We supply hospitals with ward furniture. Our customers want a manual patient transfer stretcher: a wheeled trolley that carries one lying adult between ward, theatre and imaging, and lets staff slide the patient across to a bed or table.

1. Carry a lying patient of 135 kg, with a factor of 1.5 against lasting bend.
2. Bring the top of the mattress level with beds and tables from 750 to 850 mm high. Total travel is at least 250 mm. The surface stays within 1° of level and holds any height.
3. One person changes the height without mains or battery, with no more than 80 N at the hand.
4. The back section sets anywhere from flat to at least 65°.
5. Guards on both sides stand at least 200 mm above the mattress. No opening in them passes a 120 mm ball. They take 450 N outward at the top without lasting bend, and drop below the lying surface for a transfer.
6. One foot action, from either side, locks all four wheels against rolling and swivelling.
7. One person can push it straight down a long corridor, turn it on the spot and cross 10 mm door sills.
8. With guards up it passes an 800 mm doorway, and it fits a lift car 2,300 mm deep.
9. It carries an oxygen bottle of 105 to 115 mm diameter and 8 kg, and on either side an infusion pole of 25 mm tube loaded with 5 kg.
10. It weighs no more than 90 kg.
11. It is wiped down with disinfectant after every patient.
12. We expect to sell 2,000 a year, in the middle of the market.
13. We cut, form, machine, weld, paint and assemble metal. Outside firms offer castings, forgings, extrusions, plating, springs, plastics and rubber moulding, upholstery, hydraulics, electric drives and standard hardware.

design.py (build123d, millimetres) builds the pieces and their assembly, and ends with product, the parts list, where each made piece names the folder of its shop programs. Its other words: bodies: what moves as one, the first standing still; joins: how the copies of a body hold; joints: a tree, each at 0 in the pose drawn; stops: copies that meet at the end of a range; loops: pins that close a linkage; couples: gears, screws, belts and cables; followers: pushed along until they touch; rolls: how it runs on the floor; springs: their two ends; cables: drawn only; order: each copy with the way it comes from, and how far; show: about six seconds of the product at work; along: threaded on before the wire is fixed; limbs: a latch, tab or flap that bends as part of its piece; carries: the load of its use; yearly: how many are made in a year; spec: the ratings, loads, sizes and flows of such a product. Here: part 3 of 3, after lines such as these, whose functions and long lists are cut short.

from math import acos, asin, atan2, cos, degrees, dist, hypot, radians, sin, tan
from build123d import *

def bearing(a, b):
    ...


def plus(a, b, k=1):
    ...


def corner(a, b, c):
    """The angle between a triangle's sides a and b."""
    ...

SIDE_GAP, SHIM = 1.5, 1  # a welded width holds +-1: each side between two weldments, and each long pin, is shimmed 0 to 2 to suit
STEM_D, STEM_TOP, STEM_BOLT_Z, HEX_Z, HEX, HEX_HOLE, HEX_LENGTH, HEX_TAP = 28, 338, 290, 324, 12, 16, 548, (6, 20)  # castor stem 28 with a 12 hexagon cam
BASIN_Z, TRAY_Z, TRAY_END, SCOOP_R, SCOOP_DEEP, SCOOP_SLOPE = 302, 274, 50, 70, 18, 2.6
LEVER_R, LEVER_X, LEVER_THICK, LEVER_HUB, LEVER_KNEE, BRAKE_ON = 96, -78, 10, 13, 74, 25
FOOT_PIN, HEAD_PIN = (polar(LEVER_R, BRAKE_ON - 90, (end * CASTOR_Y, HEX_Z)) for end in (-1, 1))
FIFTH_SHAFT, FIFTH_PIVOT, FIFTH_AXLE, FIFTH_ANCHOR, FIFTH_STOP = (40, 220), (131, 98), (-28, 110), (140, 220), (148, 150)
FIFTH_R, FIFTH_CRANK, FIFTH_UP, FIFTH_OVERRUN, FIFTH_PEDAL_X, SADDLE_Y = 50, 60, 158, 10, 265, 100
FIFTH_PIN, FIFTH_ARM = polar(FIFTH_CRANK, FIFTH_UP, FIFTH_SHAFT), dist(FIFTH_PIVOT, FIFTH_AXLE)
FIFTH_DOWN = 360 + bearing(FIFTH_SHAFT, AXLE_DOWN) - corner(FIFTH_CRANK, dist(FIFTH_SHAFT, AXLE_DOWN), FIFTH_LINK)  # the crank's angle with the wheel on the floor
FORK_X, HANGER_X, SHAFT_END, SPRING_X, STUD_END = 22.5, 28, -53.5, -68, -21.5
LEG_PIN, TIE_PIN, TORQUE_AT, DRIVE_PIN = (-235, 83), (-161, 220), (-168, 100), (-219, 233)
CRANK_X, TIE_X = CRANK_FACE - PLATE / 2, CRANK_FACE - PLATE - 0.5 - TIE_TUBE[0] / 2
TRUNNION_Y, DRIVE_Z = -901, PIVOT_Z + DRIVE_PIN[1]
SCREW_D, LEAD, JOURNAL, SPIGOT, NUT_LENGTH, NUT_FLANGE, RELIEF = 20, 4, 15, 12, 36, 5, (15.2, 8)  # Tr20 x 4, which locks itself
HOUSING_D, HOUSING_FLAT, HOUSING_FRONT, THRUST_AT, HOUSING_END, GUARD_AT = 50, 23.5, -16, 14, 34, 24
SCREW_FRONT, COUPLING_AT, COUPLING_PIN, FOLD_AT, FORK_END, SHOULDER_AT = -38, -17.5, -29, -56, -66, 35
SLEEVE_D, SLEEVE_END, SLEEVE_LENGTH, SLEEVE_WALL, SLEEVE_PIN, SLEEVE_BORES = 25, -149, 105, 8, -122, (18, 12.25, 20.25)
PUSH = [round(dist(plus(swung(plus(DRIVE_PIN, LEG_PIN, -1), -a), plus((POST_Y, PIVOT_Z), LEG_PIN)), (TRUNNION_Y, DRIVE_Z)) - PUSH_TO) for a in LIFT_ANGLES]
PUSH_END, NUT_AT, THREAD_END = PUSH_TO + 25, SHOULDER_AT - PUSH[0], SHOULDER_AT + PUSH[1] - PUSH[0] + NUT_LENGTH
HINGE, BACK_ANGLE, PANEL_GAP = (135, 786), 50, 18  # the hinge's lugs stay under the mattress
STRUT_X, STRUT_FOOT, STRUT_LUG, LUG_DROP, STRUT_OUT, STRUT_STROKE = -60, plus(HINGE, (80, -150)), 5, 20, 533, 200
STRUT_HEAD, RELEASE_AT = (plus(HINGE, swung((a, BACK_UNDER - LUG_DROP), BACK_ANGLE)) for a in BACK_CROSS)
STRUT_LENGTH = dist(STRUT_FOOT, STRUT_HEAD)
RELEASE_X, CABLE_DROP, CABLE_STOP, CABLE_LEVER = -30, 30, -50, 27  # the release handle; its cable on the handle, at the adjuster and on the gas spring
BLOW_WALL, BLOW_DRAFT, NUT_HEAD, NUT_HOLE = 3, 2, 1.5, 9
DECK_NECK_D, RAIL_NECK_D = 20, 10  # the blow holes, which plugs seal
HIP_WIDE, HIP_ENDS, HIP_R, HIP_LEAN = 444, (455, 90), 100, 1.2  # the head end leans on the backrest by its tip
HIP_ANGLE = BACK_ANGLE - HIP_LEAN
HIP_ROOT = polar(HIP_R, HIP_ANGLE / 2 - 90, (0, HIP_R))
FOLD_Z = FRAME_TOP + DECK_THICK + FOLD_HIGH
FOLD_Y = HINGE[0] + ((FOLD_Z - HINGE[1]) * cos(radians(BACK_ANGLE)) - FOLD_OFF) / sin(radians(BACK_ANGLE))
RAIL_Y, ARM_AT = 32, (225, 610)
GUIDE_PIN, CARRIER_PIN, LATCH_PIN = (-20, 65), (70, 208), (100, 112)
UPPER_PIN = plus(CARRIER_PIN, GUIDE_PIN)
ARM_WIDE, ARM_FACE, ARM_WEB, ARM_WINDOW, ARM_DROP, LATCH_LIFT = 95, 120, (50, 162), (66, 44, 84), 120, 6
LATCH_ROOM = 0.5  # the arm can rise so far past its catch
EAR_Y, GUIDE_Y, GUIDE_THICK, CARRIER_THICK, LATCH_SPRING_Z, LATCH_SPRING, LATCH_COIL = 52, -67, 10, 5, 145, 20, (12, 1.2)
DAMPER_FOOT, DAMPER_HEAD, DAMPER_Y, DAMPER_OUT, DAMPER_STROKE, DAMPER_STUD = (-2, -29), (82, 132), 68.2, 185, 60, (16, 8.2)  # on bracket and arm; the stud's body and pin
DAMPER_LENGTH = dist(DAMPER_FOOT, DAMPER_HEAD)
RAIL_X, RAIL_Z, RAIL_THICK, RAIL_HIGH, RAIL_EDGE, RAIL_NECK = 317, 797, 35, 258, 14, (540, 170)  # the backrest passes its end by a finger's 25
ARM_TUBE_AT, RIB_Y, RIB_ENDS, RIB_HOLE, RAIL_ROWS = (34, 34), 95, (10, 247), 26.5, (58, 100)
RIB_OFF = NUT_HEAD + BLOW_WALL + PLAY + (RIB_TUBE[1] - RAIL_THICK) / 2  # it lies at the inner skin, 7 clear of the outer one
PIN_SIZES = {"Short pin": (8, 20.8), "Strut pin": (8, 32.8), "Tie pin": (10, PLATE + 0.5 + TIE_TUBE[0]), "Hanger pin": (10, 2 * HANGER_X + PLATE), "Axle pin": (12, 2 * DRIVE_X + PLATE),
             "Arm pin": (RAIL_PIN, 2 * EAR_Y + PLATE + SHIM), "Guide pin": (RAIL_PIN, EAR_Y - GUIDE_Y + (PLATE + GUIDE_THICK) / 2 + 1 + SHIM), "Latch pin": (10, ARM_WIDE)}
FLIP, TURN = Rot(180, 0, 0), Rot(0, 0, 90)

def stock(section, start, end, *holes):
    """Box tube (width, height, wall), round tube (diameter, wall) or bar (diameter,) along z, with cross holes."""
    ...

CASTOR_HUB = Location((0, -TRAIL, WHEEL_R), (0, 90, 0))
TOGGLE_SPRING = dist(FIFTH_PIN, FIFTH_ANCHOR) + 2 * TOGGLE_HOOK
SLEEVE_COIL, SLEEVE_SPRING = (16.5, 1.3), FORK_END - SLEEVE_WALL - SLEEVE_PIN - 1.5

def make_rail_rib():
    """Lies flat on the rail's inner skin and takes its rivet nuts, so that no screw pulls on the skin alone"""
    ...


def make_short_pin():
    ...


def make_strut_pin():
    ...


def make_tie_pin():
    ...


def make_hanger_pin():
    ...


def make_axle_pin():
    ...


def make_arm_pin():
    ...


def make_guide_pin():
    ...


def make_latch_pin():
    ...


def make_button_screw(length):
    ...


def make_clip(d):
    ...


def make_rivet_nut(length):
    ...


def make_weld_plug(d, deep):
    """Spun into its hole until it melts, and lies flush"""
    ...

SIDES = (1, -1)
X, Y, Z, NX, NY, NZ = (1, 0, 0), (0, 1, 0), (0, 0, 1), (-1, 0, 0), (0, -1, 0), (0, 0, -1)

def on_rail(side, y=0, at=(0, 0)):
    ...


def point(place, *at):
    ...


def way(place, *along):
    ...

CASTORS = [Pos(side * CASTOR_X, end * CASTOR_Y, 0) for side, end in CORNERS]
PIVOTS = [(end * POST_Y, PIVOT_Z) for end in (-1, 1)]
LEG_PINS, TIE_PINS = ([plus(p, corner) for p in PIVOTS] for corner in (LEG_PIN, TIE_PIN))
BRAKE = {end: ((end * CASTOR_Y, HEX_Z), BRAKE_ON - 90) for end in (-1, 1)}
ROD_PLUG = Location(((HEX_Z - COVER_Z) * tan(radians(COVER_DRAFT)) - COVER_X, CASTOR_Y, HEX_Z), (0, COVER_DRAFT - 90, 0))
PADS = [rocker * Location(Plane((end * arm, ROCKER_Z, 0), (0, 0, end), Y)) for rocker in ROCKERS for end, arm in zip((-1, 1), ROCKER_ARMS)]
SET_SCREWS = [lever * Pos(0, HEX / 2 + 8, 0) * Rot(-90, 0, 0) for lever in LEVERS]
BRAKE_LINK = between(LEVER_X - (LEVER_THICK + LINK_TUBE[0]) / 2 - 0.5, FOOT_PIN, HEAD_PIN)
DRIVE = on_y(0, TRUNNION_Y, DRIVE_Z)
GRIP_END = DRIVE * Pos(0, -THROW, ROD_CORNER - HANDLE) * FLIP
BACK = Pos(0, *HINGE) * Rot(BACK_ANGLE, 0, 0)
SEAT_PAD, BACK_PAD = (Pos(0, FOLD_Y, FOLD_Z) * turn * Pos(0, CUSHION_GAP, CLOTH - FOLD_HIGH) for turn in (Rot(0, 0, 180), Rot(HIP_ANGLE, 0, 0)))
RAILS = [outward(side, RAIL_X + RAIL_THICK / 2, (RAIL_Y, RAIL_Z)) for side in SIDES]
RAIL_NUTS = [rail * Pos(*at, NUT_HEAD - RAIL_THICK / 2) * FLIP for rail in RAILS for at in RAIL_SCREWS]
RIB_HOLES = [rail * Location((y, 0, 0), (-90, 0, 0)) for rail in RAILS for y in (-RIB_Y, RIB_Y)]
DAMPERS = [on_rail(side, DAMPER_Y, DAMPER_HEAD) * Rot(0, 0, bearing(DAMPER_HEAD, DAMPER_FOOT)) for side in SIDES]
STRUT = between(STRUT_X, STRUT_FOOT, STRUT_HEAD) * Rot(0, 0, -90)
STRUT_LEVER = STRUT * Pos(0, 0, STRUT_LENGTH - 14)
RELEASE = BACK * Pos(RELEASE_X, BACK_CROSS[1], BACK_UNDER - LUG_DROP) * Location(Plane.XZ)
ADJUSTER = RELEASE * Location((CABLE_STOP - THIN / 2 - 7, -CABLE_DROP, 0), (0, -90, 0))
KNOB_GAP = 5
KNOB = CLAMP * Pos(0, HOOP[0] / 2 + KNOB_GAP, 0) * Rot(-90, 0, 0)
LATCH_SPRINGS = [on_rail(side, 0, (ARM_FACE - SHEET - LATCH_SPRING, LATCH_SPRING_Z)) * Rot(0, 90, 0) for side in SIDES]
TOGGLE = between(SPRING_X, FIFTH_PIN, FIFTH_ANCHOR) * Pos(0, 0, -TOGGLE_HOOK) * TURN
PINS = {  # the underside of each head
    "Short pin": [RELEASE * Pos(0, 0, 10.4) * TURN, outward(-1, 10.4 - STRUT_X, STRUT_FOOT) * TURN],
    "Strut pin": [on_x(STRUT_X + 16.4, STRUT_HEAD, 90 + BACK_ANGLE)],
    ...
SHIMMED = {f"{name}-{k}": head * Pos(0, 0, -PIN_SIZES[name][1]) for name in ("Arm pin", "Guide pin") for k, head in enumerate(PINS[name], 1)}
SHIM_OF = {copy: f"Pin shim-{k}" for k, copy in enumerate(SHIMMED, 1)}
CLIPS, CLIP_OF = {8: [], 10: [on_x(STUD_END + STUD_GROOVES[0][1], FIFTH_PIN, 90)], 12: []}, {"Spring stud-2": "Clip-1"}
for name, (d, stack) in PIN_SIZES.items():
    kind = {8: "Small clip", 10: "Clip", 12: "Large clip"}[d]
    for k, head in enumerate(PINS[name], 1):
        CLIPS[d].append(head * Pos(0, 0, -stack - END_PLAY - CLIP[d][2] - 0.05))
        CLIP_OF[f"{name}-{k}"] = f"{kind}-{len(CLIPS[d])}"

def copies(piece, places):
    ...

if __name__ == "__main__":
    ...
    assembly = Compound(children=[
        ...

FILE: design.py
        *copies(make_rail_rib(), [at * Pos(0, -RIB_OFF, 0) for at in RIB_HOLES]),  # Rail rib
        *copies(make_weld_plug(RIB_HOLE, 9), [at * FLIP for at in RIB_HOLES]),  # Rib plug
        *copies(make_weld_plug(RAIL_NECK_D, 4), [rail * Location((*RAIL_NECK, 0), (0, 90, 0)) for rail in RAILS]),  # Rail plug
        *copies(make_rivet_nut(16.5), RAIL_NUTS),  # Rail nut

        *copies(make_button_screw(25), [nut * Pos(0, 0, NUT_HEAD + CARRIER_THICK) for nut in RAIL_NUTS]),  # Rail screw
        *copies(make_short_pin(), PINS["Short pin"]),  # Short pin
        *copies(make_strut_pin(), PINS["Strut pin"]),  # Strut pin
        *copies(make_tie_pin(), PINS["Tie pin"]),  # Tie pin
        *copies(make_hanger_pin(), PINS["Hanger pin"]),  # Hanger pin
        *copies(make_axle_pin(), PINS["Axle pin"]),  # Axle pin
        *copies(make_arm_pin(), PINS["Arm pin"]),  # Arm pin
        *copies(make_guide_pin(), PINS["Guide pin"]),  # Guide pin
        *copies(make_latch_pin(), PINS["Latch pin"]),  # Latch pin
        *copies(stock((16, 2.97), 0, SHIM), SHIMMED.values()),  # Pin shim
        *copies(make_clip(8), CLIPS[8]),  # Small clip
        *copies(make_clip(10), CLIPS[10]),  # Clip
        *copies(make_clip(12), CLIPS[12]),  # Large clip
    ])


# ---------------------------------------------------------------- the product
def made(material, finish, *names):
    return {name: {"folder": name.lower().replace(" ", "_"), "material": material, "finish": finish} for name in names}


def bought(what, material, finish, grams, *threads):
    tapped = [{"male": male, "d": d, "pitch": pitch, "from": a, "to": b} for male, d, pitch, a, b in threads]
    return {"bought": what, "material": material, "finish": finish, "grams": grams, **({"threads": tapped} if threads else {})}


def n(name, *numbers):
    return [f"{name}-{k}" for k in numbers or [1]]


def one(*names):
    return [f"{name}-1" for name in names]


WHITE, CREAM, BLUE, PALE = "#eceef2", "#dcdbcf plastic", "#1245b8 fabric", "#86b6ee plastic"
CASTOR, GAS_SPRING = "central-locking castor 200 x 32, stem 28, hexagon cam 12, 125 kg", "locking gas spring, tube 28, stroke 200, 533 between eyes, cable release, 400 N"
DAMPER = "gas spring with eyes 6/15, stroke 60, length 185, 250 N, oil-damped as it closes"
WHEEL, BEARING, STAR_KNOB = "solid wheel 100 x 32, bore 12, plain bearing, rubber, 70 kg", "thrust ball bearing 51102, 15 x 28 x 9", "star knob 40, M8x30 stud, DIN 6336"
PIECES = {
    **made("mild steel S235", WHITE + " paint", "Base cross tube", "Base long tube", "Castor socket", "Post", "Pivot boss", "Saddle bar", "Wheel hanger", "Shaft lug", "Wheel crank", "Crank collar",
           "Wheel link", "Wheel arm", "Arm spacer", "Bell crank", "Torque tube", "Drive lever", "Tie rod", "Leg", "Housing cheek", "Housing web", "Screw housing", "Guard tube", "Push tube", "Push eye",
           "Pole socket", "Cylinder ring", "Hinge lug", "Strut lug", "Back side tube", "Back cross tube", "Back lug", "Small lug", "Cable stop", "Release handle", "Rail stop", "Carrier ear"),
    **made("structural steel S355", WHITE + " paint", "Pedal hub", "Rocker", "Arm stop", "Spring stud", "Pedal shaft", "Cross tube", "Pole arm", "Cylinder hoop",
           "Rail bracket", "Rail arm", "Arm tube", "Guide link", "Carrier plate", "Damper stud"),
    **made("structural steel S460", WHITE + " paint", "Side tube", "Foot tube"),
    **made("mild steel S235", "zinc steel", "Brake link", "Latch hook", "Latch paddle", "Rail rib"),
    **made("structural steel S355", "zinc steel", "Brake lever", "Stop collar"),
    **made("alloy steel 42CrMo4", "zinc steel", "Brake rod"),
    **made("bolt steel 23MnB4", "zinc steel", *PINS),
    **made("alloy steel 42CrMo4", "bright steel", "Lead screw"),
    **made("phosphor bronze", "bronze", "Lead nut"),
    **made("alloy steel 42CrMo4", "chrome", "Crank fork", "Crank rod"),
    **made("mild steel S235", "chrome", "Crank sleeve", "Crank grip"),
    **made("acetal (POM)", WHITE + " plastic", "Link spacer"),
    **made("spring steel", "blackened steel", "Toggle spring", "Sleeve spring", "Latch spring"),
    **made("PP", WHITE + " plastic", "Base cover"),
    **made("ABS", WHITE + " plastic", "Leg cover right", "Leg cover left"),
    **made("ABS", PALE, "Leg insert right", "Leg insert left", "Crank insert right", "Crank insert left"),
    **made("HDPE", CREAM, "Seat panel", "Back panel"),
    **made("ABS", CREAM, "Side rail"),
    **made("rubber EPDM", "#b4d0cd rubber", "Pedal pad"),
    **made("foam", "blue foam", "Seat foam", "Back foam"),
    **made("fabric", BLUE, "Seat cover", "Back cover", "Seat underlay", "Back underlay", "Hip panel", "Mattress handle", "Strap", "Back strap"),
    "Red button": {"folder": "pad_button", "material": "rubber EPDM", "finish": "#a3181c rubber"},
    "Green button": {"folder": "pad_button", "material": "rubber EPDM", "finish": "#12423c rubber"},
    "Castor stem": bought(CASTOR, "steel", WHITE + " paint", 420, *[(False, 8, 1.25, (STEM_D / 2 * side, 0, STEM_BOLT_Z), (0, 0, STEM_BOLT_Z)) for side in SIDES]),
    "Castor cam": bought(CASTOR, "steel", "zinc steel", 30),
    "Castor fork": bought(CASTOR, "PA6-GF30", WHITE + " plastic", 600),
    "Castor axle": bought(CASTOR, "steel", "blackened steel", 40),
    "Castor wheel": bought(CASTOR, "PA6", WHITE + " plastic", 350),
    "Castor tyre": bought(CASTOR, "rubber", "#4c4f5e rubber", 300),
    "Fifth wheel centre": bought(WHEEL, "PA6", "grey plastic", 78),
    "Fifth wheel bush": bought(WHEEL, "PA6", "grey plastic", 9),
    "Fifth wheel tread": bought(WHEEL, "rubber", "#33353c rubber", 115),
    "Gas spring tube": bought(GAS_SPRING, "steel, painted", "black", 350),
    "Gas spring rod": bought(GAS_SPRING, "steel", "zinc steel", 255),
    "Gas spring lever": bought(GAS_SPRING, "steel", "zinc steel", 12),
    **{f"Thrust bearing {part}": bought(BEARING, "bearing steel 100Cr6", "ground steel", 8) for part in ("seat", "balls", "race")},
    "Pivot bush": bought("flanged plain bush 12 x 14 x 9, flange 20, plastic", "PA6", "dark grey plastic", 0.8),
    "Arm bush": bought("flanged composite bush 10 x 12 x 7, flange 18", "mild steel strip with sintered bronze and PTFE lining", "tin-plated steel", 2.9),
    "Link bush": bought("flanged composite bush 10 x 12 x 12, flange 18", "mild steel strip with sintered bronze and PTFE lining", "tin-plated steel", 4.2),
    "Shim ring": bought("shim ring 12 x 18 x 1, steel, DIN 988", "steel strip, cold rolled", "steel", 1.1),
    "Pin shim": bought("shim ring 10 x 16 x 1, steel, DIN 988", "steel strip, cold rolled", "steel", 1),
    "Damper tube": bought(DAMPER, "steel, painted", "black paint", 53),
    "Damper rod": bought(DAMPER, "steel", "chrome", 27),
    "Screw bush": bought("flanged plain bush 15 x 17 x 12, flange 23, plastic", "PA6", "dark grey plastic", 1.2),
    "Pivot screw": bought("shoulder screw 12 x 12, M10, ISO 7379, 12.9", "alloy steel 12.9", "brass", 33, (True, 10, 1.5, (0, 0, -3), (0, 0, -16))),
    "Trunnion screw": bought("shoulder screw 10 x 10, M8, ISO 7379, 12.9", "alloy steel 12.9", "blackened steel", 20, (True, 8, 1.25, (0, 0, -3), (0, 0, -13))),
    "Grip screw": bought("shoulder screw 8 x 10, M6, ISO 7379, 12.9", "alloy steel 12.9", "blackened steel", 11, (True, 6, 1, (0, 0, -3), (0, 0, -11))),
    "Rivet nut": bought("blind rivet nut M6, flat head, sheet 0.5-3, steel", "zinc steel", "zinc steel", 4.3, (False, 6, 1, (0, 0, -7.5), (0, 0, -14))),
    "Rail nut": bought("blind rivet nut M6, flat head, sheet 3-5.5, steel", "zinc steel", "zinc steel", 4.7, (False, 6, 1, (0, 0, -10), (0, 0, -16.5))),
    "Knob": bought(STAR_KNOB, "PA6-GF30", "#4f9fe0 plastic", 16.5),
    "Knob stud": bought(STAR_KNOB, "zinc steel", "zinc steel", 16.9, (True, 8, 1.25, (0, 0, 0), (0, 0, -30))),
    "Cable adjuster": bought("Bowden cable adjuster M6 x 20, for a sheath of 5", "zinc steel", "zinc steel", 7, (True, 6, 1, (0, 0, 0), (0, 0, -20))),
    "Post cap": bought("tube end plug or cap, plug for tube 30 x 30 x 1-2.5", "polyethylene", WHITE + " plastic", 5),
    "Tube plug": bought("tube end plug or cap, plug for tube 50 x 25 x 1-2.5", "polyethylene", WHITE + " plastic", 8),
    "Tie rod plug": bought("tube end plug or cap, plug for tube 20 x 20 x 1-2", "polyethylene", WHITE + " plastic", 2),
    "Back tube plug": bought("tube end plug or cap, plug for tube 25 x 25 x 1-2.5", "polyethylene", WHITE + " plastic", 4),
    "Link plug": bought("tube end plug or cap, plug for tube 16 x 16 x 1-2", "polyethylene", WHITE + " plastic", 1.3),
    "Rib plug": bought("spin-weld plug for a hole of 26.5, ABS", "ABS", CREAM, 3),
    "Rail plug": bought("spin-weld plug for a hole of 10, ABS", "ABS", CREAM, 0.3),
    "Panel plug": bought("spin-weld plug for a hole of 20, HDPE", "HDPE", CREAM, 1.3),
    "Hole plug": bought("hole plug 22 mm, flat head 26.5, panel 0.8 to 3.2", "PA6", WHITE + " plastic", 1.6),
    "Push tube plug": bought("ribbed end plug for round tube 32 x 2", "TPE", WHITE + " plastic", 5),
    "Push-on washer": {**bought("push-on retaining washer for a stud of 8, 15.4 x 0.4", "spring steel", "zinc steel", 0.4), "flexible": True},
    "Collar pin": bought("slotted spring pin ISO 8752 5 x 24, heavy duty, 17.54 kN", "spring steel", "blackened steel", 2.2),
    "Shaft pin": bought("slotted spring pin ISO 8752 5 x 28, heavy duty, 17.54 kN", "spring steel", "blackened steel", 2.6),
    "Cross pin": bought("slotted spring pin ISO 8752 4 x 18, heavy duty, 11.24 kN", "spring steel", "blackened steel", 1),
    "Sleeve pin": bought("slotted spring pin ISO 8752 3 x 16, heavy duty, 6.32 kN", "spring steel", "blackened steel", 0.5),
    "Zip": bought("nylon zip fastener, 640 long", "fabric", "black fabric", 12),
    "Back zip": bought("nylon zip fastener, 310 long", "fabric", "black fabric", 6),
    **{f"{part} tape": bought(f"sew-on {part.lower()} tape 50 x 420, nylon", "fabric", "black fabric", 7) for part in ("Hook", "Loop")},
    "Stem bolt": {"bought": "ISO4017 M8x10"}, "Set screw": {"bought": "ISO4026 M5x8"}, "Pedal screw": {"bought": "ISO4762 M6x50"}, "Lock nut": {"bought": "ISO4035 M6"}, "Rail screw": {"bought": "ISO7380 M6x25"},
    "Cover screw": {"bought": "TAPPING 4.2x9.5", "finish": WHITE + " paint"}, "Panel screw": {"bought": "ISO7380 M6x20"}, "Damper clip": {"bought": "DIN6799 4", "flexible": True},
    "Small clip": {"bought": "DIN6799 7", "flexible": True}, "Clip": {"bought": "DIN6799 8", "flexible": True}, "Large clip": {"bought": "DIN6799 10"},
}
PIECES["Lead screw"]["threads"] = [{"male": True, "d": SCREW_D, "pitch": LEAD, "from": (0, 0, SHOULDER_AT + RELIEF[1]), "to": (0, 0, THREAD_END)}]
PIECES["Lead nut"]["threads"] = [{"male": False, "d": SCREW_D, "pitch": LEAD, "from": (0, 0, 0), "to": (0, 0, NUT_LENGTH)}]

CASTOR_PARTS = ("Castor stem", "Castor cam", "Castor fork", "Castor axle", "Castor wheel", "Castor tyre")
FIFTH_WHEEL, THRUST_BEARING = one("Fifth wheel centre", "Fifth wheel tread", "Fifth wheel bush"), one("Thrust bearing seat", "Thrust bearing balls", "Thrust bearing race")
ALL, FOUR = range(1, 11), (1, 2, 3, 4)
HANDS = {1: "right", 2: "left"}
SEAT_END = [*one("Seat underlay", "Seat foam", "Seat cover", "Zip"), *n("Mattress handle", 1, 2)]
HEAD_END = [*one("Back underlay", "Back foam", "Back cover", "Back zip"), *n("Mattress handle", 3, 4)]


def each(k, *names):
    return [f"{name}-{k}" for name in names]


def pedal(k):
    return [f"Rocker-{k}", *n("Pedal pad", 2 * k - 1, 2 * k), *each(k, "Red button", "Green button")]


def peg_washers(*plates):
    """Plates 1 to 4 are the bell cranks, 5 to 8 the legs."""
    return n("Push-on washer", *[2 * k - odd for k in plates for odd in (1, 0)])


def lift_set(k):
    return [*n("Bell crank", 2 * k - 1, 2 * k), *each(k, "Torque tube", "Crank insert right", "Crank insert left"), *n("Pivot bush", 2 * k - 1, 2 * k, 2 * k + 3, 2 * k + 4),
            *n("Tie pin", 2 * k - 1, 2 * k), *peg_washers(2 * k - 1, 2 * k)]


BODIES = {
    "base": [],
    **{f"swivel {k}": each(k, "Castor fork", "Castor axle") for k in FOUR},
    **{f"wheel {k}": each(k, "Castor wheel", "Castor tyre") for k in FOUR},
    "foot brake": [*one("Brake rod", "Brake lever", "Set screw"), "Tie pin-5", *n("Castor cam", 1, 2), *n("Pedal hub", 1, 2), *n("Pedal screw", 1, 2), *pedal(1), *pedal(2)],
    "head brake": [*each(2, "Brake rod", "Brake lever", "Set screw"), "Tie pin-6", *n("Castor cam", 3, 4)],
    "brake link": ["Brake link-1", *n("Link plug", 1, 2)],
    "wheel pedal": [*one("Pedal shaft", "Wheel crank", "Crank collar"), *n("Shaft pin", 1, 2), "Spring stud-2", *pedal(3)],
    "wheel link": one("Wheel link"),
    "wheel arm": [*n("Wheel arm", 1, 2), *one("Arm spacer", "Axle pin")],
    "fifth wheel": FIFTH_WHEEL,
    "foot cranks": lift_set(1),
    "head cranks": [*lift_set(2), *n("Drive lever", 1, 2), "Axle pin-2"],
    **{f"tie {k}": [f"Tie rod-{k}", *n("Tie rod plug", k, k + 2)] for k in HANDS},
    "top": [*n("Side tube", 1, 2), *n("Tube plug", *FOUR), *n("Cross tube", *FOUR), *n("Leg", *FOUR), *n("Pivot boss", *ALL[4:]), *n("Pivot screw", *ALL[4:]), *n("Shim ring", *ALL[4:]), *n("Rail bracket", *FOUR),
            *[c for k in HANDS for c in each(k, "Leg cover right", "Leg cover left", "Leg insert right", "Leg insert left", "Housing cheek", "Pole arm", "Pole socket", "Hinge lug",
                                              "Strut lug", "Rail stop", "Arm pin", "Guide pin", "Link spacer", "Damper stud", "Damper clip")],
            *one("Foot tube", "Housing web", "Cylinder hoop", "Cylinder ring", "Seat panel", "Panel plug", "Hip panel", "Strap", "Hook tape", "Loop tape"), *n("Rivet nut", *FOUR), *n("Panel screw", *FOUR),
            *SEAT_END, *HEAD_END, "Short pin-2", *peg_washers(5, 6, 7, 8)],
    "knob": one("Knob", "Knob stud"),
    "housing": [*one("Screw housing", "Guard tube", "Screw bush", "Thrust bearing seat"), *n("Trunnion screw", 1, 2)], "balls": one("Thrust bearing balls"),
    "screw": [*one("Lead screw", "Thrust bearing race", "Stop collar", "Collar pin", "Crank fork"), *n("Cross pin", 1, 2)],
    "push tube": one("Lead nut", "Push tube", "Push eye", "Push tube plug"),
    "crank": [*one("Crank rod", "Sleeve pin", "Sleeve spring"), "Grip screw-1"],
    "sleeve": one("Crank sleeve"),
    "grip": one("Crank grip"),
    "backrest": [*[c for k in HANDS for c in each(k, "Back side tube", "Back cross tube", "Back lug")], *n("Small lug", *FOUR), *n("Back tube plug", *FOUR), "Cable stop-1", *n("Pivot bush", 9, 10), *n("Rivet nut", 5, 6, 7, 8),
                 *one("Back panel", "Back strap", "Strut pin", "Short pin", "Cable adjuster"), *each(2, "Panel plug", "Hook tape", "Loop tape"), *n("Panel screw", 5, 6, 7, 8), *n("Lock nut", 1, 2)],
    "release handle": one("Release handle"), "gas tube": one("Gas spring tube"), "gas rod": one("Gas spring rod"), "gas lever": one("Gas spring lever"),
}
RAIL_FIXINGS = {k: [n(name, *range(count * (k - 1) + 1, count * k + 1)) for name, count in (("Rail rib", 2), ("Rib plug", 2), ("Rail nut", 4), ("Rail screw", 4))] for k in HANDS}
for k, hand in HANDS.items():
    BODIES[f"{hand} arm"] = [*each(k, "Rail arm", "Arm tube", "Latch pin", "Latch spring"), *n("Arm bush", *range(k, 9, 2)), *each(k + 2, "Damper stud", "Damper clip")]
    BODIES[f"{hand} guide"] = [f"Guide link-{k}", *n("Link bush", k, k + 2)]
    BODIES[f"{hand} damper"], BODIES[f"{hand} damper rod"] = n("Damper tube", k), n("Damper rod", k)
    BODIES[f"{hand} latch"] = each(k, "Latch hook", "Latch paddle")
    BODIES[f"{hand} rail"] = [*each(k, "Side rail", "Rail plug", "Carrier plate"), *n("Carrier ear", k, k + 2), *each(k + 2, "Arm pin", "Guide pin", "Link spacer"), *sum(RAIL_FIXINGS[k], [])]
for members in BODIES.values():
    members += [on[copy] for on in (SHIM_OF, CLIP_OF) for copy in members if copy in on]


def joined(how, host, *others):
    return [[other, host, how] for other in others]

JOINS = [
    *[j for k in HANDS for j in [
        *joined("weld", f"Base cross tube-{k}", *n("Base long tube", 1, 2), *n("Castor socket", 2 * k - 1, 2 * k), *n("Post", 2 * k - 1, 2 * k)),
        *joined("weld", "Saddle bar-1", *each(k, "Base long tube", "Wheel hanger")), *joined("weld", f"Wheel hanger-{k}", *n("Arm stop", 1, 2)),
        *joined("weld", f"Rocker-{k}", f"Pedal hub-{k}"), *joined("weld", f"Wheel arm-{k}", "Arm spacer-1"),
        *joined("weld", f"Torque tube-{k}", *n("Bell crank", 2 * k - 1, 2 * k)), *joined("weld", "Torque tube-2", f"Drive lever-{k}"),
        *joined("weld", f"Side tube-{k}", "Foot tube-1", *n("Cross tube", *FOUR), *n("Leg", k, k + 2), *n("Rail bracket", k, k + 2), *each(k, "Hinge lug", "Pole arm")),
        *joined("weld", f"Housing cheek-{k}", "Foot tube-1", "Housing web-1"), *joined("weld", f"Pole arm-{k}", f"Pole socket-{k}"),
        *joined("weld", "Cross tube-3", f"Strut lug-{k}"), *joined("weld", f"Rail arm-{k}", f"Arm tube-{k}"), *joined("weld", f"Hinge lug-{k}", f"Pivot boss-{k + 8}"),
        *joined("weld", f"Back side tube-{k}", *n("Back cross tube", 1, 2), f"Back lug-{k}"), *joined("weld", f"Back cross tube-{k}", *n("Small lug", 2 * k - 1, 2 * k)),
        *joined("weld", f"Rail stop-{k}", *n("Rail bracket", k, k + 2)), *joined("weld", f"Carrier plate-{k}", *n("Carrier ear", k, k + 2)), *joined("weld", f"Latch hook-{k}", f"Latch paddle-{k}"),
        *joined("weld", f"Rail bracket-{k + 2}", f"Damper stud-{k}"), *joined("weld", f"Rail arm-{k}", f"Damper stud-{k + 2}"), *joined("weld", f"Side rail-{k}", f"Rail plug-{k}", *RAIL_FIXINGS[k][1]),
        *joined("press", f"Rail arm-{k}", *n("Arm bush", *range(k, 9, 2))), *joined("press", f"Guide link-{k}", *n("Link bush", k, k + 2)),
        *joined("press", f"Tie rod-{k}", *n("Tie rod plug", k, k + 2)), *joined("press", f"Back side tube-{k}", *n("Back tube plug", k, k + 2)),
        *joined("press", f"Back lug-{k}", f"Pivot bush-{k + 8}"), *joined("press", f"Side tube-{k}", *n("Tube plug", k, k + 2)), *joined("crimp", f"Side rail-{k}", *RAIL_FIXINGS[k][2])]],
    *[j for k in FOUR for insert_of in [f"insert {HANDS[2 - k % 2]}-{(k + 1) // 2}"] for j in [
        *joined("weld", f"Post-{k}", f"Pivot boss-{k}"), *joined("press", f"Post-{k}", f"Post cap-{k}"),
        *joined("weld", f"Leg-{k}", f"Pivot boss-{k + 4}"), *joined("clamp", f"Leg {insert_of}", *peg_washers(k + 4)),
        *joined("press", f"Bell crank-{k}", *n("Pivot bush", k, k + 4)), *joined("clamp", f"Crank {insert_of}", *peg_washers(k)),
        *joined("crimp", f"Rail rib-{k}", *n("Rail nut", k + 2 * (k > 2), k + 2 + 2 * (k > 2)))]],
    *[j for k in (1, 2, 3) for j in joined("snap", f"Rocker-{k}", *each(k, "Red button", "Green button"))],
    *joined("weld", "Base long tube-1", "Shaft lug-1"), *joined("weld", "Wheel hanger-2", "Spring stud-1"), *joined("weld", "Wheel crank-1", "Spring stud-2", "Crank collar-1"),
    *joined("weld", "Cross tube-4", *one("Cylinder hoop", "Cylinder ring")), *joined("press", "Brake link-1", *n("Link plug", 1, 2)),
    *joined("weld", "Back cross tube-2", "Cable stop-1"), *joined("weld", "Pedal shaft-1", "Rocker-3"), *joined("press", "Pedal shaft-1", *n("Shaft pin", 1, 2)),
    *joined("weld", "Screw housing-1", "Guard tube-1"), *joined("press", "Screw housing-1", "Screw bush-1"), *joined("weld", "Push tube-1", "Push eye-1"), *joined("press", "Push tube-1", "Lead nut-1", "Push tube plug-1"),
    *joined("press", "Lead screw-1", "Collar pin-1", "Cross pin-1"), *joined("press", "Crank fork-1", "Cross pin-2"), *joined("press", "Crank rod-1", "Sleeve pin-1"),
    *joined("crimp", "Seat panel-1", *n("Rivet nut", *FOUR)), *joined("crimp", "Back panel-1", *n("Rivet nut", 5, 6, 7, 8)),
    *joined("weld", "Seat panel-1", "Panel plug-1"), *joined("weld", "Back panel-1", "Panel plug-2"), *joined("snap", "Base cover-1", "Hole plug-1"),
    *joined("sew", "Seat cover-1", "Zip-1", "Hip panel-1"), *joined("sew", "Seat underlay-1", *SEAT_END[2:]), *joined("rests", "Seat panel-1", "Seat underlay-1"),
    *joined("sew", "Back cover-1", "Back zip-1", "Hip panel-1"), *joined("sew", "Back underlay-1", *HEAD_END[2:]),
    *joined("sew", "Strap-1", *one("Hook tape", "Loop tape")), *joined("sew", "Back strap-1", *each(2, "Hook tape", "Loop tape")),
    *joined("tie", "Side tube-1", "Strap-1"), *joined("tie", "Back side tube-1", "Back strap-1"),
    # Thread-locking adhesive. The stem, set, pedal, panel and rail screws take it too, but only those that carry a hinge are listed
    *[[f"Pivot screw-{k}", f"Pivot boss-{k}", "glue"] for k in ALL], *joined("glue", "Screw housing-1", *n("Trunnion screw", 1, 2)), *joined("glue", "Crank rod-1", "Grip screw-1"),
]


def hinge(name, on, moves, at, axis=X, **more):
    return {"name": name, "type": "hinge", "on": on, "moves": moves, "at": at if len(at) == 3 else (0, *at), "axis": axis, **more}


def slide(name, on, moves, at, axis, travel, **more):
    return {**hinge(name, on, moves, at, axis), "type": "slide", "range": travel, **more}


def loop(a, b, at, axis=X):
    return {"between": [a, b], "at": at if len(at) == 3 else (0, *at), "axis": axis}

BRAKE_SWING, FIFTH_SWING, SLEEVE_TRAVEL, FOLD, SQUEEZE = -2 * BRAKE_ON, round(FIFTH_DOWN - FIFTH_UP, 1), 26, (-60, 85), 22.4
ARM_UP = round(-degrees(LATCH_ROOM / GUIDE_PIN[1]), 2)
TURNS, GAS_LOCK = [360 * s / LEAD for s in PUSH], one("Gas spring tube", "Gas spring rod")
BACK_RISE = corner(dist(HINGE, STRUT_HEAD), dist(HINGE, STRUT_FOOT), STRUT_OUT) - bearing(HINGE, STRUT_HEAD) + bearing(HINGE, STRUT_FOOT)  # the gas spring is fully out
JOINTS = [
    *[hinge(f"swivel {k}", "base", f"swivel {k}", point(CASTORS[k - 1], 0, 0, 236), Z) for k in FOUR],
    *[hinge(f"wheel {k}", f"swivel {k}", f"wheel {k}", point(CASTORS[k - 1] * CASTOR_HUB)) for k in FOUR],
    hinge("brake", "base", "foot brake", BRAKE[-1][0], range=[BRAKE_SWING, 0], holds_by=one("Castor cam", "Castor stem")),
    hinge("head brake", "base", "head brake", BRAKE[1][0]),
    hinge("brake link", "foot brake", "brake link", (LEVER_X, *FOOT_PIN)),
    hinge("wheel pedal", "base", "wheel pedal", FIFTH_SHAFT, range=[0, FIFTH_SWING]),  # to a level floor; over a dip it goes on by FIFTH_OVERRUN to its stop
    hinge("wheel link", "wheel pedal", "wheel link", (-HANGER_X, *FIFTH_PIN)),
    hinge("wheel arm", "base", "wheel arm", FIFTH_PIVOT),
    hinge("fifth wheel", "wheel arm", "fifth wheel", FIFTH_AXLE),
    # The lift's other hinges and the links have no range of their own: they follow their loops
    hinge("foot cranks", "base", "foot cranks", PIVOTS[0]),
    hinge("head cranks", "base", "head cranks", PIVOTS[1]),
    hinge("top", "foot cranks", "top", LEG_PINS[0]),
    *[hinge(f"tie {k}", "foot cranks", f"tie {k}", (side * TIE_X, *TIE_PINS[0])) for k, side in zip(HANDS, SIDES)],
    hinge("housing", "top", "housing", (TRUNNION_Y, DRIVE_Z)),
    hinge("balls", "housing", "balls", (TRUNNION_Y + THRUST_AT, DRIVE_Z), Y),
    hinge("crank", "housing", "screw", (TRUNNION_Y, DRIVE_Z), NY, range=TURNS, holds_by=one("Lead screw", "Lead nut")),
    slide("push", "housing", "push tube", (TRUNNION_Y + NUT_AT, DRIVE_Z), Y, PUSH),
    hinge("fold", "screw", "crank", (TRUNNION_Y + FOLD_AT, DRIVE_Z), range=FOLD, after={"sleeve": SLEEVE_TRAVEL}, holds_by=one("Crank sleeve", "Crank fork")),
    slide("sleeve", "crank", "sleeve", (TRUNNION_Y + FORK_END, DRIVE_Z), NY, [0, SLEEVE_TRAVEL]),
    hinge("grip", "crank", "grip", point(GRIP_END), Y),
    {**hinge("knob", "top", "knob", point(KNOB), way(KNOB, *Z)), "type": "screw", "pitch": 1.25, "range": [-KNOB_GAP * 360 / 1.25, (30 - KNOB_GAP) * 360 / 1.25], "comes_out": True},
    hinge("backrest", "top", "backrest", HINGE, range=[-BACK_ANGLE, BACK_RISE], after={"release": SQUEEZE}, holds_by=GAS_LOCK),
    hinge("gas tube", "top", "gas tube", point(STRUT)),
    slide("gas rod", "gas tube", "gas rod", point(STRUT, 0, 0, 280), way(STRUT, *Z), [STRUT_OUT - STRUT_STROKE - STRUT_LENGTH, STRUT_OUT - STRUT_LENGTH], holds_by=GAS_LOCK),
    hinge("gas lever", "gas rod", "gas lever", point(STRUT_LEVER, -7, 0, 0), way(STRUT, *Y), range=[0, 20]),
    hinge("release", "backrest", "release handle", point(RELEASE), way(RELEASE, *Z), range=[0, SQUEEZE], holds_by="hand"),
]
LOOPS = [loop("brake link", "head brake", (LEVER_X, *HEAD_PIN)), loop("wheel link", "wheel arm", (-HANGER_X, *FIFTH_AXLE)), loop("top", "head cranks", LEG_PINS[1]),
         *[loop(f"tie {k}", "head cranks", (side * TIE_X, *TIE_PINS[1])) for k, side in zip(HANDS, SIDES)],
         loop("push tube", "head cranks", plus(PIVOTS[1], DRIVE_PIN)), loop("gas rod", "backrest", (STRUT_X, *STRUT_HEAD))]
STOPS = [("brake", 0, "Brake lever-2", "Base cross tube-2"), ("brake", BRAKE_SWING, "Brake lever-1", "Base cross tube-1"), ("wheel pedal", 0, "Wheel arm-1", "Arm stop-1"),
         ("push", PUSH[0], "Lead nut-1", "Lead screw-1"), ("push", PUSH[1], "Lead nut-1", "Stop collar-1"),
         ("sleeve", 0, "Crank sleeve-1", "Crank fork-1"), ("sleeve", SLEEVE_TRAVEL, "Crank sleeve-1", "Crank rod-1"), ("backrest", -BACK_ANGLE, "Back side tube-1", "Cross tube-4"),
         ("backrest", BACK_RISE, "Gas spring rod-1", "Gas spring tube-1"),
         ("release", 0, "Release handle-1", "Back cross tube-2"), ("release", SQUEEZE, "Release handle-1", "Back cross tube-2")]
SPRINGS = [("Toggle spring-1", "wheel pedal", "base", TOGGLE, TOGGLE_SPRING), ("Sleeve spring-1", "crank", "sleeve", DRIVE * Pos(0, 0, SLEEVE_PIN + 1.5), SLEEVE_SPRING)]
for (k, hand), side in zip(HANDS.items(), SIDES):
    out = (0, side, 0)
    JOINTS += [
        hinge(f"{hand} rail", "top", f"{hand} arm", point(on_rail(side)), out, range=[ARM_UP, ARM_DROP], after={f"{hand} latch": LATCH_LIFT}, holds_by=each(k, "Latch hook", "Guide pin")),
        hinge(f"{hand} latch", f"{hand} arm", f"{hand} latch", point(on_rail(side, 0, LATCH_PIN)), out, range=[0, LATCH_LIFT]),
        hinge(f"{hand} guide", "top", f"{hand} guide", point(on_rail(side, GUIDE_Y, GUIDE_PIN)), out),
        hinge(f"{hand} carrier", f"{hand} arm", f"{hand} rail", point(on_rail(side, 0, CARRIER_PIN)), out),
        hinge(f"{hand} damper", f"{hand} arm", f"{hand} damper", point(DAMPERS[k - 1]), out),
        slide(f"{hand} damper rod", f"{hand} damper", f"{hand} damper rod", point(DAMPERS[k - 1], 100, 0, 0), way(DAMPERS[k - 1], *X), [DAMPER_OUT - DAMPER_STROKE - DAMPER_LENGTH, DAMPER_OUT - DAMPER_LENGTH])]
    LOOPS += [loop(f"{hand} guide", f"{hand} rail", point(on_rail(side, GUIDE_Y, UPPER_PIN)), out), loop(f"{hand} damper rod", "top", point(on_rail(side, DAMPER_Y, DAMPER_FOOT)), out)]
    STOPS += [(f"{hand} rail", ARM_UP, *each(k, "Rail arm", "Guide pin")), (f"{hand} rail", ARM_DROP, *each(k, "Rail arm", "Rail stop")),
              (f"{hand} latch", 0, *each(k, "Latch paddle", "Rail arm")), (f"{hand} latch", LATCH_LIFT, *each(k, "Latch hook", "Rail arm"))]
    SPRINGS.append((f"Latch spring-{k}", f"{hand} latch", f"{hand} arm", LATCH_SPRINGS[k - 1], LATCH_SPRING))


# Order of assembly
def put(names, start=None, travel=60, **more):
    return {"put": [names] if isinstance(names, str) else names, **({"from": start, "travel": travel} if start else {}), **more}


def sided(name, numbers, start, travel=60):
    """The right copies from start, then their left twins from the mirrored way."""
    return [put(n(name, *numbers), start, travel), put(n(name, *[k + 1 for k in numbers]), (-start[0], *start[1:]), travel)]


def group(name, steps, start, travel, **more):
    return [{"group": name, "steps": steps}, put("@" + name, start, travel, **more)]


def pinned(name, *numbers):
    steps = []
    for copy, head in [(f"{name}-{k}", PINS[name][k - 1]) for k in numbers]:
        shim = [put(SHIM_OF[copy], way(head, *NZ), 5.5)] if copy in SHIM_OF else []
        steps += [put(copy, way(head, *Z), PIN_SIZES[name][1] + 10), *shim, put(CLIP_OF[copy], way(head, *NX), 25)]
    return steps


def padded(k):
    steps = []
    for pad, button in ((2 * k - 1, "Red"), (2 * k, "Green")):
        steps += [put(f"Pedal pad-{pad}", way(PADS[pad - 1], *Y), 70), put(f"{button} button-{k}", way(PADS[pad - 1], *Z), 20)]
    return steps


def pivoted(rights, start):
    return [put(n("Shim ring", *rights, *[k + 1 for k in rights]), start, 40), *sided("Pivot screw", rights, NX, 70)]


def cranks(k, *levers):
    right = 2 * k - 1
    return group(f"cranks {k}", [put(f"Torque tube-{k}"), *levers, *sided("Bell crank", [right], X), *sided("Pivot bush", [right, right + 4], X, 25),
                                 put(f"Crank insert right-{k}", X, 20), put(f"Crank insert left-{k}", NX, 20), put(peg_washers(right), NX, 10), put(peg_washers(right + 1), X, 10)], Z, 120) + pivoted([right], Y)


def cushion_steps(copies, pad):
    underlay, foam, cover, zipper, *handles = copies
    return [put(cover), put(zipper, way(pad, *Y), 10), put(foam, way(pad, *NZ), 40), put(underlay, way(pad, *NZ), 20), put(handles, way(pad, *Z), 100)]


def rail_steps(k, side):
    out, inward = (side, 0, 0), (-side, 0, 0)
    ribs, plugs, nuts, screws = RAIL_FIXINGS[k]
    latch = group(f"latch {k}", [put(f"Latch hook-{k}"), put(f"Latch paddle-{k}", out, 20), put(f"Latch spring-{k}", out, 25)], inward, 170)
    arm = [put(f"Rail arm-{k}"), put(f"Arm tube-{k}", inward, 80), put(f"Damper stud-{k + 2}", Y, 10), put(n("Arm bush", k, k + 2), Y, 15), put(n("Arm bush", k + 4, k + 6), NY, 15), *latch, *pinned("Latch pin", k)]
    return [*group(f"arm {k}", arm, out, 180), *pinned("Arm pin", k), put(each(k, "Damper tube", "Damper rod"), Y, 20), put(n("Damper clip", k, k + 2), NZ, 15),
            put(f"Link spacer-{k}", NY, 20), *group(f"guide {k}", [put(f"Guide link-{k}"), put(n("Link bush", k, k + 2), NY, 20)], out, 170), *pinned("Guide pin", k),
            *group(f"rail {k}", [put(f"Side rail-{k}"), put(f"Rail plug-{k}", (0, side, 0), 10), put(ribs, path=[(-side * RIB_OFF, 0, 0), (0, 0, -260)]), put(nuts, inward, 25), put(plugs, NZ, 20),
                                *group(f"carrier {k}", [put(f"Carrier plate-{k}"), put(n("Carrier ear", k, k + 2), inward, 20)], inward, 20), put(screws, inward, 30)], out, 100),
            *pinned("Arm pin", k + 2), put(f"Link spacer-{k + 2}", Z, 200), *pinned("Guide pin", k + 2)]


BACK_UP, BACK_DOWN, BACK_ALONG = way(BACK, *Z), way(BACK, *NZ), way(BACK, *Y)
TOP_FRAME = [
    put("Side tube-1"), put(["Foot tube-1", *n("Cross tube", *FOUR)], NX), put("Side tube-2", NX), *sided("Leg", [1, 3], NZ), put(n("Hinge lug", 1, 2), Z), *sided("Pivot boss", [5, 7, 9], NX),
    put(n("Housing cheek", 1, 2), Y), put("Housing web-1", NY), put(n("Strut lug", 1, 2), Y), put(one("Cylinder hoop", "Cylinder ring"), NZ), *sided("Pole arm", [1], X), put(n("Pole socket", 1, 2), Z),
    *sided("Rail bracket", [1, 3], X), put(n("Rail stop", 1, 2), Y, 130), put(n("Damper stud", 1, 2), Y, 15), put(n("Tube plug", 1, 2), NY, 30), put(n("Tube plug", 3, 4), Y, 30)]
SCREW_UNIT = [
    put("Lead screw-1"), put("Lead nut-1", Y, 180), put("Stop collar-1", Y, 25), put("Collar pin-1", X, 30), *group("push tube", [put("Push tube-1"), put("Push eye-1", X), put("Push tube plug-1", Y, 20)], Y, 140),
    put(THRUST_BEARING, NY, 70), *group("housing", [put("Screw housing-1"), put("Guard tube-1", Y, 20), put("Screw bush-1", NY, 20)], NY, 290),
    put("Crank fork-1", NY, 30), put("Cross pin-1", X, 30)]
ORDER = [
    put("Base cross tube-1"), put(n("Base long tube", 1, 2), Y), put("Base cross tube-2", Y), put(n("Castor socket", *FOUR), Z, 80), put(n("Post", *FOUR), Z, 80), *sided("Pivot boss", [1, 3], NX),
    put(one("Saddle bar", "Shaft lug"), NZ), put(n("Wheel hanger", 1, 2), NZ), put(n("Arm stop", 1, 2), X, 80), put("Spring stud-1", NX, 30), put(n("Post cap", *FOUR), Z, 25),
    *[put(each(k, *CASTOR_PARTS), NZ, 90) for k in FOUR], *sided("Stem bolt", [1, 3, 5, 7], X, 13),
    put("Brake lever-1", Y), put("Brake lever-2", NY), put(n("Brake rod", 1, 2), X, 560), *[put(f"Set screw-{k}", way(SET_SCREWS[k - 1], *Z), 12) for k in HANDS],
    *group("wheel arm", [put("Arm spacer-1"), *sided("Wheel arm", [1], X)], NY, 80), *pinned("Hanger pin", 1),
    *group("wheel pedal", [put("Pedal shaft-1"), put("Rocker-3", Z, 30), *padded(3)], X, 200), put("Shaft pin-2", NY, 35),
    *group("wheel crank", [put("Wheel crank-1"), put("Crank collar-1", NX, 20), put("Spring stud-2", NX, 30), put("Wheel link-1", X, 15), put("Clip-1", NZ, 25)], NX, 25),
    put("Shaft pin-1", NY, 35), put(FIFTH_WHEEL, NY, 90), *pinned("Axle pin", 1), put("Toggle spring-1", NX, 25),
    *group("brake link", [put("Brake link-1"), put("Link plug-1", way(BRAKE_LINK, *NZ), 20), put("Link plug-2", way(BRAKE_LINK, *Z), 20)], NZ, 60),
    *pinned("Tie pin", 5, 6), put("Base cover-1", Z, 190), put(n("Cover screw", *FOUR), Z, 15), put("Hole plug-1", way(ROD_PLUG, *Z), 15),
    *[step for k, side in zip(HANDS, (X, NX)) for step in [*group(f"pedal {k}", [put(f"Pedal hub-{k}"), put(f"Rocker-{k}", Z, 30), *padded(k)], side, 40), put(f"Pedal screw-{k}", side)]],
    *cranks(1), *cranks(2, *sided("Drive lever", [1], X, 160)),
    *[step for k in HANDS for step in group(f"tie {k}", [put(f"Tie rod-{k}"), put(f"Tie rod plug-{k}", NY, 20), put(f"Tie rod plug-{k + 2}", Y, 20)], Z, 60)],
    *pinned("Tie pin", *FOUR),
    *group("top frame", TOP_FRAME, Z, 240), *pivoted([5, 7], NZ),
    *[put(n(f"Leg {part} {hand}", 1, 2), side, 40) for part in ("cover", "insert") for hand, side in zip(HANDS.values(), (X, NX))], put(peg_washers(5, 7), NX, 5), put(peg_washers(6, 8), X, 5),

    *group("screw unit", SCREW_UNIT, NY, 1400), *sided("Trunnion screw", [1], X, 30), *pinned("Axle pin", 2),
    *group("crank", [put("Crank rod-1"), put("Sleeve pin-1", X, 25), put("Sleeve spring-1", Y, 80), put("Crank sleeve-1", Y, 115), put("Crank grip-1", NY, 90), put("Grip screw-1", NY, 30)], NY, 40),
    put("Cross pin-2", X, 30, aside={"Crank sleeve-1": (0, -20, 0)}),
    *group("back frame", [put("Back side tube-1"), put(n("Back cross tube", 1, 2), NX), put("Back side tube-2", NX), *sided("Back lug", [1], X), put([*n("Small lug", *FOUR), "Cable stop-1"], BACK_DOWN),
                          put(n("Back tube plug", 1, 2), way(BACK, *NY), 20), put(n("Back tube plug", 3, 4), BACK_ALONG, 20),
                          *sided("Pivot bush", [9], X, 25), *group("adjuster", [put("Cable adjuster-1"), put("Lock nut-1", X, 20)], NX, 20), put("Lock nut-2", X, 15),
                          put("Release handle-1", BACK_DOWN), *pinned("Short pin", 1)], BACK_ALONG, 100), *pivoted([9], Z),
    put(one("Gas spring tube", "Gas spring rod", "Gas spring lever"), path=[way(STRUT, 100, 0, 0), way(STRUT, 0, 0, 900)]), *pinned("Short pin", 2), *pinned("Strut pin", 1),
    put(one("Knob", "Knob stud"), way(KNOB, *Z), 30),
    *group("back panel", [put("Back panel-1"), put("Panel plug-2", way(BACK, *NY), 10), put(n("Rivet nut", 5, 6, 7, 8), BACK_DOWN, 25)], BACK_UP, 40), put(n("Panel screw", 5, 6, 7, 8), BACK_DOWN, 50),
    *group("seat panel", [put("Seat panel-1"), put("Panel plug-1", Y, 10), put(n("Rivet nut", *FOUR), NZ, 25)], NY, 100), put(n("Panel screw", 1, 2), NZ, 70), put(n("Panel screw", 3, 4), NZ, 70),
    *group("mattress", [put("Hip panel-1"), *group("seat cushion", cushion_steps(SEAT_END, SEAT_PAD), NZ, 100), *group("back cushion", cushion_steps(HEAD_END, BACK_PAD), way(BACK_PAD, *NZ), 100)], (0, -0.2, 1), 120),
    # The straps come with their tapes sewn on
    put(one("Strap", "Back strap"), in_place="wound"), *[put(f"{part} tape-{k}", along, 60) for k, along in ((1, Y), (2, BACK_ALONG)) for part in ("Loop", "Hook")],
    *rail_steps(1, 1), *rail_steps(2, -1),
]

# The release cable rises into the backrest's frame, clear of the head cross tube and the cylinder
SHEATH = [["backrest", point(ADJUSTER, 0, 0, 3), NX], ["backrest", point(BACK, -125, 605, -70), way(BACK, 0, -0.6, 0.8)], ["backrest", point(BACK, -120, 560, -42), way(BACK, *NY)],
          ["gas rod", point(STRUT_LEVER, CABLE_LEVER + 10, 60, -40), way(STRUT, *NZ)], ["gas rod", point(STRUT_LEVER, CABLE_LEVER, 0, -50), way(STRUT, *Z)], ["gas rod", point(STRUT_LEVER, CABLE_LEVER, 0, -26), way(STRUT, *Z)]]
WIRE = [["release handle", point(RELEASE, -8, -CABLE_DROP, 0), NX], *SHEATH, ["gas lever", point(STRUT_LEVER, CABLE_LEVER, 0, -2), way(STRUT, *Z)]]

product = {
    "name": "Patient transfer stretcher", "yearly": 2000, "pieces": PIECES, "bodies": BODIES, "joins": JOINS, "joints": JOINTS, "loops": LOOPS, "order": ORDER,
    "stops": [{"joint": joint, "at": at, "between": pair} for joint, at, *pair in STOPS],
    "springs": [{"copy": copy, "from": [a, point(place)], "to": [b, point(place, 0, 0, length)]} for copy, a, b, place, length in SPRINGS],
    "couples": [{"follows": "push", "drive": "crank", "ratio": LEAD / 360, "between": one("Lead nut", "Lead screw")},
                {"follows": "gas lever", "drive": "release", "ratio": 20 / SQUEEZE, "cable": True}],
    "limbs": [{"name": "mattress fold", "of": "Hip panel-1", "box": [(HIP_ROOT[0], -1, -HIP_WIDE), (2 * HIP_R, 2 * HIP_R, HIP_WIDE)], "at": (0, FOLD_Y, FOLD_Z), "axis": X, "range": [-HIP_ANGLE, BACK_RISE + 2 * HIP_LEAN], "with": HEAD_END}],
    "followers": [{"joint": "mattress fold", "between": one("Back underlay", "Back panel"), "toward": -1}],
    "cables": [{"d": 5, "finish": "black rubber", "through": SHEATH}, {"d": 1.6, "finish": "bright steel", "through": WIRE}],  # the wire's clevis ends are left out
    "rolls": {"along": Y, "wheels": [[f"wheel {k}", f"Castor tyre-{k}"] for k in FOUR]},
    "carries": [{"on": one("Seat panel", "Back panel"), "newtons": 1500}],
    "spec": {"size": [1964, 706, 1345], "grams": 92000,
             "loads": [{"on": "Base cover-1", "newtons": 100, "at": (0, -210, TRAY_Z)}, {"on": "Side rail-1", "newtons": 500, "way": X, "at": (RAIL_X, RAIL_Y, RAIL_Z + RAIL_HIGH - RAIL_EDGE)}],
             "work": [{"drive": "crank", "by": "hand", "out": "push", "travel": PUSH[1] - PUSH[0], "newtons": 3800}]},
    "show": [{"move": {"brake": BRAKE_SWING, "wheel pedal": FIFTH_SWING, "release": SQUEEZE, "right latch": LATCH_LIFT}, "seconds": 0.7},
             {"move": {"backrest": -BACK_ANGLE, "right rail": ARM_DROP}, "seconds": 1.5},
             {"move": {"crank": TURNS[1]}, "seconds": 2, "steady": True},
             {"move": {"right rail": 0, "backrest": 0, "roll": 300}, "seconds": 1.5},
             {"move": {"right latch": 0, "release": 0, "brake": 0}, "seconds": 0.5}],
}
